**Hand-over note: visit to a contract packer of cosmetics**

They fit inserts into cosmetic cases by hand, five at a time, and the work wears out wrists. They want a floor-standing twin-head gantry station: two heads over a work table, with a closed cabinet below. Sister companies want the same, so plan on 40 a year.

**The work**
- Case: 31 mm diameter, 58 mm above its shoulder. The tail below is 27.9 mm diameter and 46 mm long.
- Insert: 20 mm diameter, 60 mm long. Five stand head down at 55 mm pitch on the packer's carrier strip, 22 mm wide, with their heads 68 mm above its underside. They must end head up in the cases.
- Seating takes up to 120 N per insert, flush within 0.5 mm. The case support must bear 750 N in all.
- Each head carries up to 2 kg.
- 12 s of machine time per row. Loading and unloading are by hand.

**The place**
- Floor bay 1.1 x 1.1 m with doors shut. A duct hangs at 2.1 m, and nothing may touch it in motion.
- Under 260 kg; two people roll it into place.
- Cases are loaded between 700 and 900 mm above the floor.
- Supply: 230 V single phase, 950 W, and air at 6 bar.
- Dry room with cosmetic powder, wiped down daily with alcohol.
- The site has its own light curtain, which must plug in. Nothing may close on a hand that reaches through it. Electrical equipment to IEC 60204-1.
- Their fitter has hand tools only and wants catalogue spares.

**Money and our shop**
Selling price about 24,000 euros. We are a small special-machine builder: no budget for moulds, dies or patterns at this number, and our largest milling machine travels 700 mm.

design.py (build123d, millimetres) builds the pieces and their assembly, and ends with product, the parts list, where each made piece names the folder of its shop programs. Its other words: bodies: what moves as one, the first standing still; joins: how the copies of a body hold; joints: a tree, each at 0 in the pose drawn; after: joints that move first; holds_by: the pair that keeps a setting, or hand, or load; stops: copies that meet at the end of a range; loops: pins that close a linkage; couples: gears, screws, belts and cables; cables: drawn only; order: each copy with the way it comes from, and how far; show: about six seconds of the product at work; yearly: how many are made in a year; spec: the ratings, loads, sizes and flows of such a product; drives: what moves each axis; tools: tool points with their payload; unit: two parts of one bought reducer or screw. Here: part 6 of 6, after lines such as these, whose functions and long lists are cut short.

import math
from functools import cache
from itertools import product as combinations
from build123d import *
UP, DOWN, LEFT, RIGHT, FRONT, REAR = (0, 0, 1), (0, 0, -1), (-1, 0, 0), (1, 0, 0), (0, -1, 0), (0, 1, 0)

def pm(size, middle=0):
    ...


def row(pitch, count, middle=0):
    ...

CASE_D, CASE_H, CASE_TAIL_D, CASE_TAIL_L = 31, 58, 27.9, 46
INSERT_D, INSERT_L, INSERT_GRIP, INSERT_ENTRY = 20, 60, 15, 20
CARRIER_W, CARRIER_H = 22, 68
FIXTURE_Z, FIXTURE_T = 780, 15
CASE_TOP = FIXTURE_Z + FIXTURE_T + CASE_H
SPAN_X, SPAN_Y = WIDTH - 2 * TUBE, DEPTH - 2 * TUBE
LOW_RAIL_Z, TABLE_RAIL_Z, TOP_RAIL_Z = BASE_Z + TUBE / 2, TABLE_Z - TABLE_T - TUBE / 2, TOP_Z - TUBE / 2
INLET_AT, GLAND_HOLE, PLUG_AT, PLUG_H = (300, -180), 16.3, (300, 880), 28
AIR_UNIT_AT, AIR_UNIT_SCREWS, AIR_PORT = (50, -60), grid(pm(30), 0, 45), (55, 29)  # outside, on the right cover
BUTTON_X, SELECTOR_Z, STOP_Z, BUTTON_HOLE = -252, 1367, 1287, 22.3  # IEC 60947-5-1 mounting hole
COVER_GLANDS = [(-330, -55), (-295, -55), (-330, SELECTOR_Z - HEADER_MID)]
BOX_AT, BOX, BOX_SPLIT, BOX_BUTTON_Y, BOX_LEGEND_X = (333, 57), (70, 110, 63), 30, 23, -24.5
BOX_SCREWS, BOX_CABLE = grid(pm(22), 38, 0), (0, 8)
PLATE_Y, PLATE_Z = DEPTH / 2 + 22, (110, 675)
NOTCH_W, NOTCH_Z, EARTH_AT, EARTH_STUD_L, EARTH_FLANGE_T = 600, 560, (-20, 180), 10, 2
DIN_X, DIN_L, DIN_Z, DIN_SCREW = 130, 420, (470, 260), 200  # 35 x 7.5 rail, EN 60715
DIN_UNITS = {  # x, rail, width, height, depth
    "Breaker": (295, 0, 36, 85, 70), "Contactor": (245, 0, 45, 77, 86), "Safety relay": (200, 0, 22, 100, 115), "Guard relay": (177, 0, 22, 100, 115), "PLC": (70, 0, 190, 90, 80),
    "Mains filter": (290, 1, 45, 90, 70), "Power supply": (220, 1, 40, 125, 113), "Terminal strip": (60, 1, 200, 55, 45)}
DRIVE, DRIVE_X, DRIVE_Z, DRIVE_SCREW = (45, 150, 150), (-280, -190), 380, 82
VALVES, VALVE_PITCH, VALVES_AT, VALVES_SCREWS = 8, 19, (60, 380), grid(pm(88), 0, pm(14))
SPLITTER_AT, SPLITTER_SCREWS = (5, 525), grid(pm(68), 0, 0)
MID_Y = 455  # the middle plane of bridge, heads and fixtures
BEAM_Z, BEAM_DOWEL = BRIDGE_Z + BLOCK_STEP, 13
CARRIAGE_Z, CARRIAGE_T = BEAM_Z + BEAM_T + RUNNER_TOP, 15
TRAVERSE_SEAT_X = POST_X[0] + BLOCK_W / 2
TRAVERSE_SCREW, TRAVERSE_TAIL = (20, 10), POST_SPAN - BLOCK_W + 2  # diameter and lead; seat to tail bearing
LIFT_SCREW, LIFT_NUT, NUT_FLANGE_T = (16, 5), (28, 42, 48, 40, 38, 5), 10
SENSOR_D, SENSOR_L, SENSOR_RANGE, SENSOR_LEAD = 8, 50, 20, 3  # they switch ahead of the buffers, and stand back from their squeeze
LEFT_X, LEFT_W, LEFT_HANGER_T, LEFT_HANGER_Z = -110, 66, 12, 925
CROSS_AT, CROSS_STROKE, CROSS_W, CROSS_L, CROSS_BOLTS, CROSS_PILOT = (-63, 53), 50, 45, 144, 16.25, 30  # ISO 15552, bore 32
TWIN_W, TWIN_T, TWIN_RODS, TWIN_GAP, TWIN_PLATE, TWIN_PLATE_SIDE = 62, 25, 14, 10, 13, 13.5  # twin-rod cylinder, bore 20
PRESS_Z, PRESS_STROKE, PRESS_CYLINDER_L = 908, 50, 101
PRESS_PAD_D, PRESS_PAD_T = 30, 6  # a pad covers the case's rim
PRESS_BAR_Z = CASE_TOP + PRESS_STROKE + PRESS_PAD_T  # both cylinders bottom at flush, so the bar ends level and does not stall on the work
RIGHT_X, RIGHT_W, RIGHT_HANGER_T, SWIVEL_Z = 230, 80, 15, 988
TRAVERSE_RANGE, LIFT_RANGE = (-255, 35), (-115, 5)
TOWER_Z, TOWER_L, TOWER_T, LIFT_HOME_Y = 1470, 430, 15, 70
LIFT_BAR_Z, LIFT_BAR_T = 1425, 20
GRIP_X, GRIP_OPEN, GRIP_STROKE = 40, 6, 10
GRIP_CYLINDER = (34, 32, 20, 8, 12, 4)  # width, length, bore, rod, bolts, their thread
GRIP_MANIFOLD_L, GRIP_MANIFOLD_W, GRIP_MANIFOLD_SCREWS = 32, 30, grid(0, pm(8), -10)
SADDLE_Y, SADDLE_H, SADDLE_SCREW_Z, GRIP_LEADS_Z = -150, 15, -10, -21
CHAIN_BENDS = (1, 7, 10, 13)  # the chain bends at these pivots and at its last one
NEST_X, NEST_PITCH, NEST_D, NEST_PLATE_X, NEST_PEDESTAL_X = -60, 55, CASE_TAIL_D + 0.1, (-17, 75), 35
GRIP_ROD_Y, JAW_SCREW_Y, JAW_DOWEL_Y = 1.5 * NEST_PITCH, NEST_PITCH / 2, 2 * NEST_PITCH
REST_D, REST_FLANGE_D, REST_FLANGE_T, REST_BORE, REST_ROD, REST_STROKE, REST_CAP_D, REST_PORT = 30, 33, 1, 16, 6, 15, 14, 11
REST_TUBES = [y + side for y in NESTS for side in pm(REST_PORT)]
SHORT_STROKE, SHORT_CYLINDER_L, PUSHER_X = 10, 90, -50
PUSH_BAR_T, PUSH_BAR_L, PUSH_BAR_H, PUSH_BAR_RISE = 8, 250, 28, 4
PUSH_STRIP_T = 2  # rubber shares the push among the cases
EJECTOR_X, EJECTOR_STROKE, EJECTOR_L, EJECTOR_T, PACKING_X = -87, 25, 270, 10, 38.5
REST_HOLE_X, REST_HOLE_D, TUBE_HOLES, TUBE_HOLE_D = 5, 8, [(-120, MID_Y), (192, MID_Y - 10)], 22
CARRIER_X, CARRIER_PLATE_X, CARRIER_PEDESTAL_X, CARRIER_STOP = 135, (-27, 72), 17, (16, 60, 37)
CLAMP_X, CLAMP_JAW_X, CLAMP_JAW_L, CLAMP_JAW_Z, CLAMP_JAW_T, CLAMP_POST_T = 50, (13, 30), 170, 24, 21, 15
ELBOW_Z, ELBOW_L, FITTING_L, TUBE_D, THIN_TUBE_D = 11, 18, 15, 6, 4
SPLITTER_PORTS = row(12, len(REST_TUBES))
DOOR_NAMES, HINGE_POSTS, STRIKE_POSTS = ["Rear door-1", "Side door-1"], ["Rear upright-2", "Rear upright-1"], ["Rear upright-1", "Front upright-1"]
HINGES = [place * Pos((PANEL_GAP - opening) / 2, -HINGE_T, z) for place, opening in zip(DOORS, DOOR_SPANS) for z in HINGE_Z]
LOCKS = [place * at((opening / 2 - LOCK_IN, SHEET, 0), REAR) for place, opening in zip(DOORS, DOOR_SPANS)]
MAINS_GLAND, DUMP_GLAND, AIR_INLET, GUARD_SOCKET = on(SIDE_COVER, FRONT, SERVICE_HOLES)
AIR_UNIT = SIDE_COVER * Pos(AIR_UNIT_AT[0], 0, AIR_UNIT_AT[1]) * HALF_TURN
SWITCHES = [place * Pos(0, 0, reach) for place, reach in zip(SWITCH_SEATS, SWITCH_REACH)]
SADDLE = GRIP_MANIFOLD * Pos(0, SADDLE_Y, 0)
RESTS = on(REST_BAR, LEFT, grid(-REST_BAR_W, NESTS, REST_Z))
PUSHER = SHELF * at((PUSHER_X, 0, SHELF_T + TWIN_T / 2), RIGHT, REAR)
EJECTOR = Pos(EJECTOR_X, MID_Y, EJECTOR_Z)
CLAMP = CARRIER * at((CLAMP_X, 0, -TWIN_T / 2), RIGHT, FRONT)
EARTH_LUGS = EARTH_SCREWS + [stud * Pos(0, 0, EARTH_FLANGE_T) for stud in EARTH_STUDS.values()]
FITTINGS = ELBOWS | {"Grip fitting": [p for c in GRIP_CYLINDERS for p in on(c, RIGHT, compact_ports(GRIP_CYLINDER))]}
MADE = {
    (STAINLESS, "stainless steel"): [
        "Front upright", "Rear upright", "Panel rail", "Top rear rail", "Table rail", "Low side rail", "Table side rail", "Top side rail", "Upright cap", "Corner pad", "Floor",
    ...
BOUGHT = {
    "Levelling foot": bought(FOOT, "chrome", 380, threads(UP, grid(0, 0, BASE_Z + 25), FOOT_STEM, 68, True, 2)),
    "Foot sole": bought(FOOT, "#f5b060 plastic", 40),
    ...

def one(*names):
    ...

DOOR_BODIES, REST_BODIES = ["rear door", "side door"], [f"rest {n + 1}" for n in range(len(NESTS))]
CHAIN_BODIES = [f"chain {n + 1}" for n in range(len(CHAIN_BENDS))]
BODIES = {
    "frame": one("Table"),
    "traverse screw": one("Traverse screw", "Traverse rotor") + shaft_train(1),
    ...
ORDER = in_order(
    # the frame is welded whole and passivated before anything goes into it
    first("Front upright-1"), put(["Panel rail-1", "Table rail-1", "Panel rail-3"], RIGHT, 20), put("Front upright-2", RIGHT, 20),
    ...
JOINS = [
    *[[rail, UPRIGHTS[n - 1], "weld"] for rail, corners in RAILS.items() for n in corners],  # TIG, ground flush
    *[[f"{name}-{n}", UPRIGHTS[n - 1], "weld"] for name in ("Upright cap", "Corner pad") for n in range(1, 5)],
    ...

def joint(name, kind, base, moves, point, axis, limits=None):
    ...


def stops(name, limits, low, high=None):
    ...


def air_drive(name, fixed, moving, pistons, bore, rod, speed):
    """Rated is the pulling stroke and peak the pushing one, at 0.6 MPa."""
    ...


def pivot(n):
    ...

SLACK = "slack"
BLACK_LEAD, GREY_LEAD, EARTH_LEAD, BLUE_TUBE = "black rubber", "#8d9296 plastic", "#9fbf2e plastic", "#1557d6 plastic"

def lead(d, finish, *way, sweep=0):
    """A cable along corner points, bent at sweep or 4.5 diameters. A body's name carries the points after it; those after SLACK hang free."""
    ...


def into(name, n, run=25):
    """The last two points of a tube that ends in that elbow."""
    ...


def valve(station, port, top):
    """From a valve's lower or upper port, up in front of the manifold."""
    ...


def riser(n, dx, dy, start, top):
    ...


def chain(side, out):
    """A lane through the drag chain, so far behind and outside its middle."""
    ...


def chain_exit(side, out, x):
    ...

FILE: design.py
def drive_socket(n, socket, out=45):
    """Sockets from the bottom: mains, pulses and safe torque off, encoder, motor."""
    x, y, z = DRIVE_X[n], PLATE_Y + DRIVE[1] + 12, row(34, 4, DRIVE_Z)[socket]
    return [(x, y, z), (x, y + out, z)]


def terminal(name, way, dx, run, y=30):
    """Out of a terminal on top of a cabinet unit or under it."""
    x, rail, _, height, _ = DIN_UNITS[name]
    return [(x + dx, PLATE_Y + y, DIN_Z[rail] + way[2] * (height / 2 + out)) for out in (0, run)]


def wire(d, finish, start, end, *between):
    return lead(d, finish, *start, *between, *end[::-1])


def from_plc(k, z=590):
    """Out of the PLC's k-th plug and to the left, in lanes side by side."""
    start = terminal("PLC", UP, -85 + 16 * k, z - DIN_Z[0] - DIN_UNITS["PLC"][3] / 2, 10 + 8 * k)
    return [*start, (-215 - 9 * k, start[1][1], z)]


def grip_lead(dx, dy, out, run, *tail):
    """One strand of the wrapped lead that runs down the front hanger and curls under it."""
    path = [(226, 158, 1420), (226, 158, 1370), (223, 152, 1242), (226, 152, 1156), (236, 148, 1090), (228, 138, 1000), (238, 138, 948), (278, 160, 920), (290, 205, 922)]
    return [SLACK, (120 + dx, 340 + dy, 1522), (215 + dx, 130 + dy, 1560), "portal", (226 + dx, 150 + dy, 1465), *[(x + dx, y + dy, z) for x, y, z in path],
            SLACK, (288 + dx, 245, 928), (260 + dx, 250, 951), (214 + dx, 245, 950), "cradle", *[(SADDLE * Pos(-out, y, GRIP_LEADS_Z)).position for y in (-30, run)], *tail]


def lug(n):
    """The last two points of an earth wire."""
    return [(EARTH_LUGS[n - 1] * Pos(0, y, 3)).position for y in (40, 16)]


def switch_tail(n, run):
    return [(SWITCHES[n - 1] * Pos(0, 0, -SENSOR_L - out)).position for out in (run, 0)]


PRESS_BUNDLE = [(-285, 190, 1133), (-238, 178, 1119), (-205, 180, 1114)], (-165, 188, 1095), [(-176, 205, 1030), (-198, 225, 968)]

# Supply rails
#   230 V, 10 A: plug, gland, breaker, terminal strip, then both poles through the power switch (the green selector) and back, in a five-core cable, to the filter.
#     From the filter to the power supply and, through the contactor, to both servo drives (2.8 A, 8.4 A peak). The plug is the isolator for service.
#   24 V, 5 A: power supply, terminal strip; from there to PLC, both relays and fan. The PLC's plugs pass it on to screen, sensors and valves (2 A in all).
#   Earth: mains cord to the terminal strip; from there a wire each to frame, table, side cover, doors, backplate and both motor mounts.
#     The motor cables carry their own, and the power switch's cable the header's.
#   Air, 0.6 MPa: air unit, inlet, valve manifold. Valves from the left: grip, swivel, cross slide, press, ejector, pusher, rests, clamp.
#     No valve has a closed centre, so the dump valve empties every cylinder. Pusher and clamp are turned down to 0.2 MPa.
#     Without current the press lifts and the fixtures open (spring return), swivel and cross slide go limp (exhaust centre), and grip and ejector keep their side (two solenoids).
#     So the finished row stays raised while the hand reaches through the light curtain.
# Loads
#   Traverse motor and encoder: drive 1, two cables up the rear riser.
#   Lift motor, brake and encoder: drive 2, whose brake output rides in the motor cable; front riser and drag chain.
#   Traverse home switch and row sensor: PLC inputs, rear riser. Limit switch and press reed switches: junction box, then one cable to the PLC.
#   Lift home switch, swivel and grip reed switches: PLC inputs, drag chain. Cross slide, pusher, clamp and ejector reed switches: PLC inputs.
#   Valves: twelve PLC outputs, whose common runs through both relays. Screen: 24 V and serial line from the PLC.
#   Drives: eight PLC outputs on a common of their own, in the pulse cables: pulse, direction and enable for each, alarm reset, and the traverse's lower torque limit.
#   Both stop buttons: in series on the safety relay's two channels, with the start button in the box's cable.
#     At once it drops the valves and the dump valve and gives both drives their quick stop: the traverse stands within 0.1 s and 25 mm.
#     After 0.2 s it drops the contactor, safe torque off and the lift brake's 24 V (stop category 1). The press bar then bears with its own 18 N.
#     That drops the valves and gives quick stop, then safe torque off and the brake; mains, encoders and air stay on while the operator loads.
CABLES = [
    # mains and 24 V
    lead(8, BLACK_LEAD, (PLUG_AT[0], PLUG_AT[1] - 40, PLUG_H / 2), (PLUG_AT[0], 690, PLUG_H / 2), (490, 690, PLUG_H / 2), (490, 750, 211.5), (375, 750, 211.5), *terminal("Breaker", DOWN, 0, 60, 45)[::-1]),
    lead(3, EARTH_LEAD, *terminal("Terminal strip", DOWN, -60, 77), *lug(5)),
    lead(3, EARTH_LEAD, *terminal("Terminal strip", UP, -80, 42), (EARTH_AT[0], 640, 330), *lug(4)),
    lead(3, EARTH_LEAD, *terminal("Terminal strip", DOWN, 60, 70, 20), (300, 640, 162), *lug(6)),
    lead(3, EARTH_LEAD, *terminal("Terminal strip", DOWN, -80, 8, 4), *lug(1)),
    lead(3, EARTH_LEAD, *terminal("Terminal strip", UP, -92, 25, 20), (-32, 740, 312), (-334, 740, 312), *riser(1, -6, -11, 420, 1137), *lug(2)),
    lead(3, EARTH_LEAD, *terminal("Terminal strip", UP, -68, 30), (-8, 600, 317), (-8, 600, 630), (-250, 600, 630), (-250, 440, 630), *riser(0, -2, 17, 630, 1130),
         *chain(-13, 10), chain_exit(-13, 10, 197), *lug(3), sweep=45),
    wire(3, EARTH_LEAD, [(408, 750, 211.5), (380, 720, 170)], terminal("Terminal strip", DOWN, 20, 62, 15), (330, 600, 170)),
    lead(3, EARTH_LEAD, *terminal("Terminal strip", DOWN, -30, 110), (30, 780, 122), (350, 780, 122), (350, 830, 190), SLACK, (290, 810, 260), (270, 840, 200), "rear door", *lug(7)),
    lead(3, EARTH_LEAD, *terminal("Terminal strip", DOWN, -45, 110, 15), (-300, 760, 122), (-345, 835, 190), (-392, 835, 190), SLACK, (-393, 760, 205), (-402, 760, 225), "side door", *lug(8)),
    wire(6, BLACK_LEAD, terminal("Breaker", UP, 0, 30), terminal("Terminal strip", DOWN, 40, 98, 10), (350, PLATE_Y + 30, 542), (350, PLATE_Y + 30, 135)),
    lead(8, BLACK_LEAD, *terminal("Terminal strip", UP, -50, 60, 22), (10, 770, 348), (-321, 770, 348), *riser(1, 7, -13, 450, 1290),
         *[(4.5 - SPAN_X / 2, y, TOP_RAIL_Z) for y in (670, 250)], *[(COVER_GLANDS[2][0], y, SELECTOR_Z) for y in (170, 28)], (BUTTON_X - 15, 28, SELECTOR_Z)),
    lead(3, EARTH_LEAD, *[(COVER_GLANDS[2][0], y, SELECTOR_Z) for y in (78, 58)], (-358, 43, SELECTOR_Z), *lug(9)),
    wire(6, BLACK_LEAD, terminal("Terminal strip", DOWN, 92, 83, 10), terminal("Mains filter", DOWN, 0, 65, 10)),
    wire(6, BLACK_LEAD, terminal("Mains filter", UP, 8, 45), terminal("Contactor", DOWN, 0, 45)),
    wire(6, BLACK_LEAD, terminal("Mains filter", UP, -10, 45, 48), terminal("Power supply", UP, 0, 27, 48)),
    *[wire(6, BLACK_LEAD, terminal("Contactor", UP, 10 - 12 * n, 30, 50), drive_socket(n, 0, 80 - 12 * n), (255 - 12 * n, 714 - 12 * n, 538), (255 - 12 * n, 714 - 12 * n, 329)) for n in (0, 1)],
    wire(5, GREY_LEAD, terminal("Power supply", DOWN, 0, 22), terminal("Terminal strip", DOWN, 80, 57, 25)),
    wire(5, GREY_LEAD, terminal("Terminal strip", UP, 40, 30, 20), terminal("PLC", DOWN, 30, 30, 20)),
    wire(5, GREY_LEAD, terminal("Terminal strip", UP, 80, 50, 20), terminal("Safety relay", DOWN, 0, 40, 20)),
    lead(4, BLACK_LEAD, *terminal("Terminal strip", UP, 60, 90, 25), (120, 628, 378), (407, 628, 378), (407, 628, 421.5)),
    *[wire(5, GREY_LEAD, terminal("PLC", DOWN, -60 + 20 * n, 62, 50), drive_socket(n, 1, 55 - 12 * n), (10 + 20 * n, 689 - 12 * n, 363)) for n in (0, 1)],
    *[lead(4, GREY_LEAD, *terminal("Safety relay", DOWN, 6 - 12 * n, 49, 95), (206 - 12 * n, 665 - 8 * n, 371), *[(x, y, z + 8) for x, y, z in drive_socket(n, 1, 31 - 8 * n)[::-1]]) for n in (0, 1)],
    wire(4, GREY_LEAD, terminal("Safety relay", UP, 4, 18, 12), terminal("Contactor", UP, 0, 30, 12)),
    wire(5, GREY_LEAD, terminal("Safety relay", DOWN, 0, 25, 70), terminal("PLC", DOWN, 70, 30, 50)),
    lead(4, GREY_LEAD, *terminal("Safety relay", UP, -5, 55, 22), (335, 520, 575), *[(DUMP_GLAND * Pos(0, 0, z)).position for z in (-86, 55)],
         *[(AIR_UNIT * Pos(40, 30, z)).position for z in (70, 22)]),
    wire(3, GREY_LEAD, terminal("Guard relay", UP, 0, 20, 68), terminal("Safety relay", UP, 0, 20, 68)),
    wire(5, GREY_LEAD, [(GUARD_SOCKET * Pos(0, 0, z)).position for z in (-12, -245)], terminal("Guard relay", DOWN, 0, 25, 95), (177, 750, 395)),
    lead(7, GREY_LEAD, *terminal("PLC", UP, 85, 75, 20), (155, 425, 590), (190, 457, 480), (190, 457, 380), (139, 457, 380)),
    # controls
    lead(6, BLACK_LEAD, *terminal("Safety relay", UP, 0, 85, 45), (200, 420, 605), (BOX_AT[0], BOX_AT[1] + BOX_CABLE[1], 605), (BOX_AT[0], BOX_AT[1] + BOX_CABLE[1], 712.5)),
    lead(5, GREY_LEAD, *[(BOX_AT[0], BOX_AT[1] + y, 735) for y in pm(BOX_BUTTON_Y - 20)]),
    lead(6, BLACK_LEAD, *terminal("Safety relay", UP, 0, 90, 90), (-278, PLATE_Y + 90, 610), (-278, 440, 610), *riser(0, 4, -12, 610, 1125), (-308, 316, 1215), (-308, 316, 1275), (COVER_GLANDS[0][0], 150, 1275), (COVER_GLANDS[0][0], 28, 1275), (BUTTON_X - 15, 28, 1280)),
    lead(6, BLACK_LEAD, *from_plc(0), *riser(0, 12, -12, 590, 1125), (-300, 316, 1215), (-300, 316, 1275), (COVER_GLANDS[1][0], 150, 1275), (COVER_GLANDS[1][0], 54, 1275), (120, 54, 1275), (120, 33, 1275)),
    # traverse
    *[lead(d, BLACK_LEAD, *drive_socket(0, socket, out), *riser(1, dx, 0, z, 1187), (x, 600, 1187), (x, MID_Y + 48, 1187))
      for d, socket, out, dx, z, x in ((7, 3, 40, -2, 500, -346), (6, 2, 70, -11, 470, -378))],
    lead(4, BLACK_LEAD, *from_plc(6), *riser(1, 0, 12, 590, 1197), (-300, 727.5, 1197), (408, 727.5, 1197), *switch_tail(1, 36)),
    # left head
    lead(7, BLACK_LEAD, *from_plc(5), *riser(1, 9, 0, 590, 1140), (-260, 672, 1132), (-232, 670, 1130), SLACK, (-180, 665, 1120), "left head", (-190, 615, 900), (-190, 575, 846), (-190, 519, 846), sweep=40),
    lead(8, BLACK_LEAD, *from_plc(1), *riser(0, 12, -3, 590, 1136), (-260, 182, 1131), (-228, 184, 1128), SLACK, (-205, 190, 1128),
         "left head", (-168, 290, 1172), (-128, 340, 1160), (-128, 600, 1166), (-112, 650, 1178), (-72, 690, 1177), (-58, 700, 1134), (-72, 690, 1086), (-108, 630, 1060),
         (-115, 560, 1075), (-115, 495, 1075), sweep=40),
    lead(4, BLACK_LEAD, "left head", *switch_tail(2, 43)[::-1], (-160, 428, 1150), (-110, 428, 1146), (-110, 428, 1120)),
    lead(3, BLACK_LEAD, "left head", (-86, 200, 950), (-86, 218, 950), (-62, 238, 968), (-74, 250, 1000), (-74, 260, 1040), (-105, 330, 1034), (-105, 415, 1034), sweep=20),
    lead(3, BLACK_LEAD, "left head", (-86, 710, 950), (-86, 692, 950), (-62, 672, 968), (-74, 660, 1000), (-74, 650, 1040), (-105, 580, 1034), (-105, 495, 1034), sweep=20),
    lead(3, BLACK_LEAD, "left head", (-141, 180, 921), (-175, 180, 925), (-210, 215, 942), (-212, 250, 968), (-190, 330, 1000), (-160, 400, 1060), (-135, 425, 1060), sweep=30),
    *[lead(6, BLACK_LEAD, *valve(3, port, 470 + 10 * port), *riser(0, -3.5, dy, 540, 1140 - 8 * port), *[(x, y + 2 * dy, z - 6 * port) for x, y, z in PRESS_BUNDLE[0]], SLACK, PRESS_BUNDLE[1],
           "left head", *[(x - 6 * port, y, z) for x, y, z in PRESS_BUNDLE[2]], *end, sweep=40)
      for port, dy, end in ((0, -3.5, [(-177, 380, 1040), (-177, 437, 1040)]), (1, -10.5, [(-200, 320, 962), (-200, 440, 962)]))],
    lead(4, BLACK_LEAD, "left head", (-195, MID_Y, 1035), (-224, MID_Y, 1035), (-224, MID_Y, 985), (-207, MID_Y, 985)),
    *[lead(6, BLACK_LEAD, "left head", (-152, MID_Y + 15 * side, z), (-152, MID_Y + 80 * side, z), *into("Press elbow", n, 60)) for n, side, z in ((0, -1, 952), (1, -1, 994), (2, 1, 952), (3, 1, 994))],
    lead(6, BLUE_TUBE, *valve(2, 0, 490), *riser(0, -3.5, 10.5, 530, 1136), (-324, 262, 1160), (-314, 315, 1128), *into("Cross elbow", 0, 40)),
    lead(6, BLUE_TUBE, *valve(2, 1, 500), *riser(0, -3.5, 3.5, 550, 1140), (-335, 320, 1208), *into("Cross elbow", 1, 35), sweep=30),
    lead(4, BLACK_LEAD, *from_plc(4), *riser(0, 4, -4, 590, 1135), (-345, 300, 1160), (-350, 392, 1155), (-350, 392, 1172.5)),
    # through the drag chain to the right head
    *[lead(d, BLACK_LEAD, *drive_socket(1, socket, out), (DRIVE_X[1], PLATE_Y + DRIVE[1] + 12 + out, z), (DRIVE_X[1], 440, z), *riser(0, dx, 12, z, 1130), *chain(side, 1),
           chain_exit(side, 1, x), (x, MID_Y - 39, plug), (RIGHT_X - 13, MID_Y - 39, plug), sweep=45)
      for d, socket, out, z, dx, side, x, plug in ((7, 3, 30, 575, 12, 13, 170, 1626), (6, 2, 45, 622, 4, 5, 150, 1658))],
    lead(4, BLACK_LEAD, *from_plc(2), *riser(0, 4, 4, 590, 1130), *chain(-2, 1), chain_exit(-2, 1, 135), (135, 525, 1550), *switch_tail(3, 33), sweep=45),
    *[lead(d, finish, *start, *chain(side, out), chain_exit(side, out, x), (x, 400, 1515), (x, 480, 1540), SLACK, (x, 560, 1565), (x + 60, 790, 1570), "portal", (x + 60, 765, 1475), (x + 60, 753.2, 1425), (x + 60, 753.2, 1360), (x + 60, 757, 1120), *end, sweep=45)
      for d, finish, start, side, out, x, end in (
          (6, BLUE_TUBE, [*valve(1, 0, 450), *riser(0, -10.5, 10.5, 500, 1130)], 13, 10, 178, into("Swivel elbow", 0, 70)),
          (6, BLUE_TUBE, [*valve(1, 1, 460), *riser(0, -10.5, 3.5, 510, 1130)], 6, 10, 170, into("Swivel elbow", 1, 70)),
          (4, BLACK_LEAD, [*from_plc(3), *riser(0, 12, 4, 590, 1130)], -8, 1, 162, [(212, 813, 1075), (212, 813, 1028)]))],
    *[lead(d, finish, *start, *chain(side, out), chain_exit(side, out, 200), *grip_lead(*strand), sweep=45)
      for d, finish, start, side, out, strand in (
          (4, BLACK_LEAD, [*valve(0, 0, 430), *riser(0, -10.5, -3.5, 480, 1130)], -2, 10, (-2, 0, 7, -SADDLE_Y - GRIP_MANIFOLD_W / 2)),
          (4, BLACK_LEAD, [*valve(0, 1, 440), *riser(0, -10.5, -10.5, 490, 1130)], -7, 10, (2, 0, 2.5, -SADDLE_Y - GRIP_MANIFOLD_W / 2)),
          (3, BLACK_LEAD, [*from_plc(7), *riser(0, 17, 0, 590, 1130)], -13, 5, (0, -3, 11.2, 16, (204, 338, SWIVEL_Z), (204, 355.5, SWIVEL_Z))))],
    *[lead(4, BLACK_LEAD, "cradle", *[(fitting * Pos(0, 0, z)).position for z in (GRIP_ROD_Y - (GRIP_CYLINDER[0] + GRIP_MANIFOLD_W) / 2, FITTING_L - 7)]) for fitting in FITTINGS["Grip fitting"]],
    # air supply and fixtures
    lead(8, BLUE_TUBE, (AIR_UNIT * Pos(*AIR_PORT)).position, (AIR_INLET * Pos(10, 0, AIR_PORT[1])).position),
    lead(8, BLUE_TUBE, *[(AIR_INLET * Pos(0, 0, z)).position for z in (-6, -120)], (220, 457, 360), (VALVES_AT[0] + 79, 457, 360), sweep=60),
    *[lead(6, BLUE_TUBE, *valve(4, port, 505 + 10 * port), (-150 + 12 * port, 395, 545), *into("Ejector elbow", port, 45 - 12 * port)) for port in (0, 1)],
    *[lead(6, finish, *valve(station, port, 520 + 10 * port), *[(hole[0] + dx, hole[1] - 3.5, z) for z in (570, 715)], *into(name, port, run), sweep=50)
      for name, station, hole in (("Pusher elbow", 5, TUBE_HOLES[0]), ("Clamp elbow", 7, TUBE_HOLES[1]))
      for port, finish, dx, run in (((0, BLACK_LEAD, 3.5, 30), (1, BLUE_TUBE, -3.5, 42)) if station == 5 else ((0, BLUE_TUBE, 3.5, 20), (1, BLACK_LEAD, -3.5, 45)))],
    lead(4, BLACK_LEAD, *terminal("PLC", UP, 40, 60, 60), (-120, 540, 575), *[(TUBE_HOLES[0][0], MID_Y + 4, z) for z in (600, 722)], (-137, 432, 761), (-157, 406, 792), (-157, 406, 817), (-157, 424, 817)),
    lead(4, BLACK_LEAD, *terminal("PLC", UP, 70, 110, 60), *[(TUBE_HOLES[1][0], TUBE_HOLES[1][1] + 4, z) for z in (640, 715)], (170, 455, 735), (170, 455, 755)),
    lead(4, BLACK_LEAD, *terminal("PLC", UP, 55, 130, 60), (EJECTOR_X, 532, 645), (EJECTOR_X, MID_Y + 20, 645)),
    *[lead(6, BLACK_LEAD, *valve(6, port, 450), (x, 456, 470), (x, 456, SPLITTER_AT[1] - 10)) for port, x in enumerate(pm(20, SPLITTER_AT[0]))],
    *[lead(6, BLACK_LEAD, *[(SPLITTER_AT[0] - x, 456, z) for z in (SPLITTER_AT[1] + 16, 600)], *[(REST_HOLE_X, MID_Y + y, z) for z in (650, 720)], *into("Rest elbow", n), sweep=50)
      for n, (x, y) in enumerate(zip(SPLITTER_PORTS, REST_TUBES))],
]

PICK = CARRIER_X - GRIP_X - RIGHT_X
DROP = NEST_X + GRIP_X - RIGHT_X
SIDE_STEP = GRIP_OPEN / 2  # the open jaws pass the inserts with this much on either side
AT_CARRIER = FIXTURE_Z + FIXTURE_T + CARRIER_H + INSERT_GRIP - SWIVEL_Z
AT_CASES = CASE_TOP - INSERT_ENTRY + INSERT_L - INSERT_GRIP - SWIVEL_Z
ON_CASES = -CASE_D / 2 - (PUSHER_X + TWIN_GAP + TWIN_PLATE + PUSH_BAR_T + PUSH_STRIP_T)
ON_CARRIER = CLAMP_JAW_X[0] - CARRIER_W / 2

product = {
    "name": "Twin-head gantry station",
    "yearly": 40,
    "pieces": {name: {"folder": name.lower().replace(" ", "_"), "material": material, "finish": finish} for (material, finish), names in MADE.items() for name in names} | BOUGHT,
    "bodies": BODIES,
    "joins": JOINS,
    "joints": [
        joint("traverse", "slide", "frame", "right carriage", (RIGHT_X, MID_Y, BEAM_Z), RIGHT, TRAVERSE_RANGE),
        joint("traverse motor", "hinge", "frame", "traverse screw", (TRAVERSE_SEAT_X, MID_Y, BEAM_Z), RIGHT),
        joint("lift", "slide", "right carriage", "portal", (RIGHT_X, MID_Y, LIFT_BAR_Z), UP, LIFT_RANGE),
        joint("lift motor", "hinge", "right carriage", "lift screw", (RIGHT_X, MID_Y, TOWER_Z), UP),
        joint("swivel", "hinge", "portal", "cradle", (RIGHT_X, MID_Y, SWIVEL_Z), FRONT, (0, 180)),
        joint("grip", "slide", "cradle", "jaw", (RIGHT_X + GRIP_X, MID_Y, SWIVEL_Z), LEFT, (0, GRIP_STROKE)),
        joint("cross slide", "slide", "frame", "left head", (LEFT_X, MID_Y, CARRIAGE_Z), RIGHT, (0, CROSS_STROKE)),
        joint("press", "slide", "left head", "press", (LEFT_X, MID_Y, PRESS_Z), DOWN, (0, PRESS_STROKE)),
        joint("pusher", "slide", "frame", "pusher", PUSHER.position, RIGHT, (0, SHORT_STROKE)),
        joint("clamp", "slide", "frame", "clamp", CLAMP.position, LEFT, (0, SHORT_STROKE)),
        joint("ejector", "slide", "frame", "ejector", EJECTOR.position, UP, (0, EJECTOR_STROKE)),
        *[joint(name, "slide", "frame", name, rest.position, LEFT, (0, REST_STROKE)) for name, rest in zip(REST_BODIES, RESTS)],
        *[joint(name, "hinge", "frame", name, hinge.position, DOWN, (0, 180)) | {"after": {f"{name} lock": 90}, "holds_by": "hand"} for name, hinge in zip(DOOR_BODIES, HINGES[::2])],
        *[joint(f"{name} lock", "hinge", name, f"{name} lock", lock.position, Plane(lock).z_dir) | {"holds_by": [f"Lock case-{n}", f"Lock cam-{n}"]}
          for n, (name, lock) in enumerate(zip(DOOR_BODIES, LOCKS), 1)],
        *[joint(f"{body} pivot", "hinge", base, body, pivot(n), REAR) for base, body, n in zip(("frame", *CHAIN_BODIES), CHAIN_BODIES, CHAIN_BENDS)],
    ],
    "loops": [{"between": [CHAIN_BODIES[-1], "right carriage"], "at": pivot(-1), "axis": REAR}],
    "couples": [
        {"follows": "traverse motor", "drive": "traverse", "ratio": -360 / TRAVERSE_SCREW[1], "between": one("Traverse screw", "Traverse nut"), "unit": True},
        {"follows": "lift motor", "drive": "lift", "ratio": -360 / LIFT_SCREW[1], "between": one("Lift screw", "Lift nut"), "unit": True},
    ],
    "stops": [
        # the shock absorber and limit switch ride on the left head: with the cross slide out, the traverse ends that much sooner
        *stops("traverse", TRAVERSE_RANGE, ("Nut bracket-1", "Shock absorber-1"), ("Nut bracket-1", "Buffer-1")),
        *stops("lift", LIFT_RANGE, ("Ball bush-1", "Stop ring-1"), ("Ball bush-1", "Stop ring-3")),
        *stops("grip", (0, GRIP_STROKE), one("Grip rod", "Grip cylinder")),
        *stops("cross slide", (0, CROSS_STROKE), one("Cross rod", "Cross cylinder")),
        *stops("press", (0, PRESS_STROKE), one("Press rods", "Press cylinder")),
        *stops("pusher", (0, SHORT_STROKE), one("Short rods", "Short cylinder")),
        *stops("clamp", (0, SHORT_STROKE), ("Short rods-2", "Short cylinder-2")),
        *stops("ejector", (0, EJECTOR_STROKE), one("Ejector piston", "Ejector cylinder")),
        *[stop for n, name in enumerate(REST_BODIES, 1) for stop in stops(name, (0, REST_STROKE), (f"Rest plunger-{n}", f"Rest cylinder-{n}"))],
        *[stop for n, name in enumerate(DOOR_BODIES, 1) for stop in stops(name, (0, 180), (DOOR_NAMES[n - 1], f"Door strike-{n}"), (f"Door hinge half-{2 * n}", f"Frame hinge half-{2 * n}"))],
    ],
    # Screws: 1.27 N m rated and 3.8 peak, at 90 % efficiency.
    # The traverse needs 360 N for 5 m/s2. Its drive's torque limit is set to 500 N, and to 150 N while the jaws are down among the work.
    # The lift drive's torque limit is set to the motor's rated torque.
    "drives": [
        {"joint": "traverse", "by": one("Traverse motor", "Traverse rotor"), "rated": 700, "peak": 2100, "speed": 500},
        {"joint": "lift", "by": one("Lift motor", "Lift rotor"), "rated": 1400, "peak": 4200, "speed": 250, "brake": True},
        {"joint": "swivel", "by": one("Rotary actuator", "Rotary table"), "rated": 5.5, "peak": 5.5, "speed": 180},
        air_drive("grip", "Grip cylinder-1", "Grip rod-1", 2, 20, 8, 100),
        air_drive("cross slide", "Cross cylinder-1", "Cross rod-1", 1, 32, 12, 200),
        air_drive("press", "Press cylinder-1", "Press rods-1", 4, 20, 10, 200),
        air_drive("pusher", "Short cylinder-1", "Short rods-1", 2, 20, 10, 100),
        air_drive("clamp", "Short cylinder-2", "Short rods-2", 2, 20, 10, 100),
        air_drive("ejector", "Ejector cylinder-1", "Ejector piston-1", 1, 25, 10, 100),
        *[air_drive(name, f"Rest cylinder-{n}", f"Rest plunger-{n}", 1, REST_BORE, REST_ROD, 100) for n, name in enumerate(REST_BODIES, 1)],
    ],
    "tools": [
        {"on": "Fixed jaw-1", "at": [RIGHT_X + GRIP_X, MID_Y, SWIVEL_Z], "payload_kg": 2},
        {"on": "Press bar-1", "at": [LEFT_X, MID_Y, PRESS_BAR_Z - PRESS_PAD_T], "payload_kg": 2},
    ],
    "cables": CABLES,
    "order": ORDER,
    "show": [
        {"move": {"traverse": PICK - SIDE_STEP, "clamp": ON_CARRIER} | dict.fromkeys(REST_BODIES, REST_STROKE), "seconds": 0.6},
        {"move": {"lift": AT_CARRIER, "pusher": ON_CASES}, "seconds": 0.6},
        {"move": {"traverse": PICK, "grip": GRIP_OPEN}, "seconds": 0.2},
        {"move": {"lift": 0}, "seconds": 0.6},
        {"move": {"swivel": 180}, "seconds": 1},
        {"move": {"traverse": DROP}, "seconds": 0.4},
        {"move": {"lift": AT_CASES}, "seconds": 0.6},
        {"move": {"traverse": DROP + SIDE_STEP, "grip": 0}, "seconds": 0.2},
        {"move": {"lift": 0}, "seconds": 0.6},
        {"move": {"traverse": 0}, "seconds": 0.7},
        {"move": {"cross slide": CROSS_STROKE, "swivel": 0}, "seconds": 1},
        {"move": {"press": PRESS_STROKE}, "seconds": 0.4},
        {"move": {"press": 0}, "seconds": 0.4},
        {"move": {"cross slide": 0, "pusher": 0, "clamp": 0}, "seconds": 0.4},
        {"move": dict.fromkeys(REST_BODIES, 0), "seconds": 0.2},
        {"move": {"ejector": EJECTOR_STROKE}, "seconds": 0.3},
        {"move": {"ejector": 0}, "seconds": 0.3},
    ],
    "spec": {
        "grams": 240000,
        "volts": 230,
        "watts": 950,
        "flows": [{"of": "air", "bar": 6, "in": list((AIR_INLET * Pos(18, 0, AIR_PORT[1])).position), "out": list((AIR_INLET * Pos(0, 0, -12)).position), "bore": 5}],
        "loads": [{"on": "Nest plate-1", "newtons": 750, "way": list(DOWN), "at": [NEST_X, MID_Y + NEST_PITCH / 2, FIXTURE_Z + FIXTURE_T]}],
    },
}
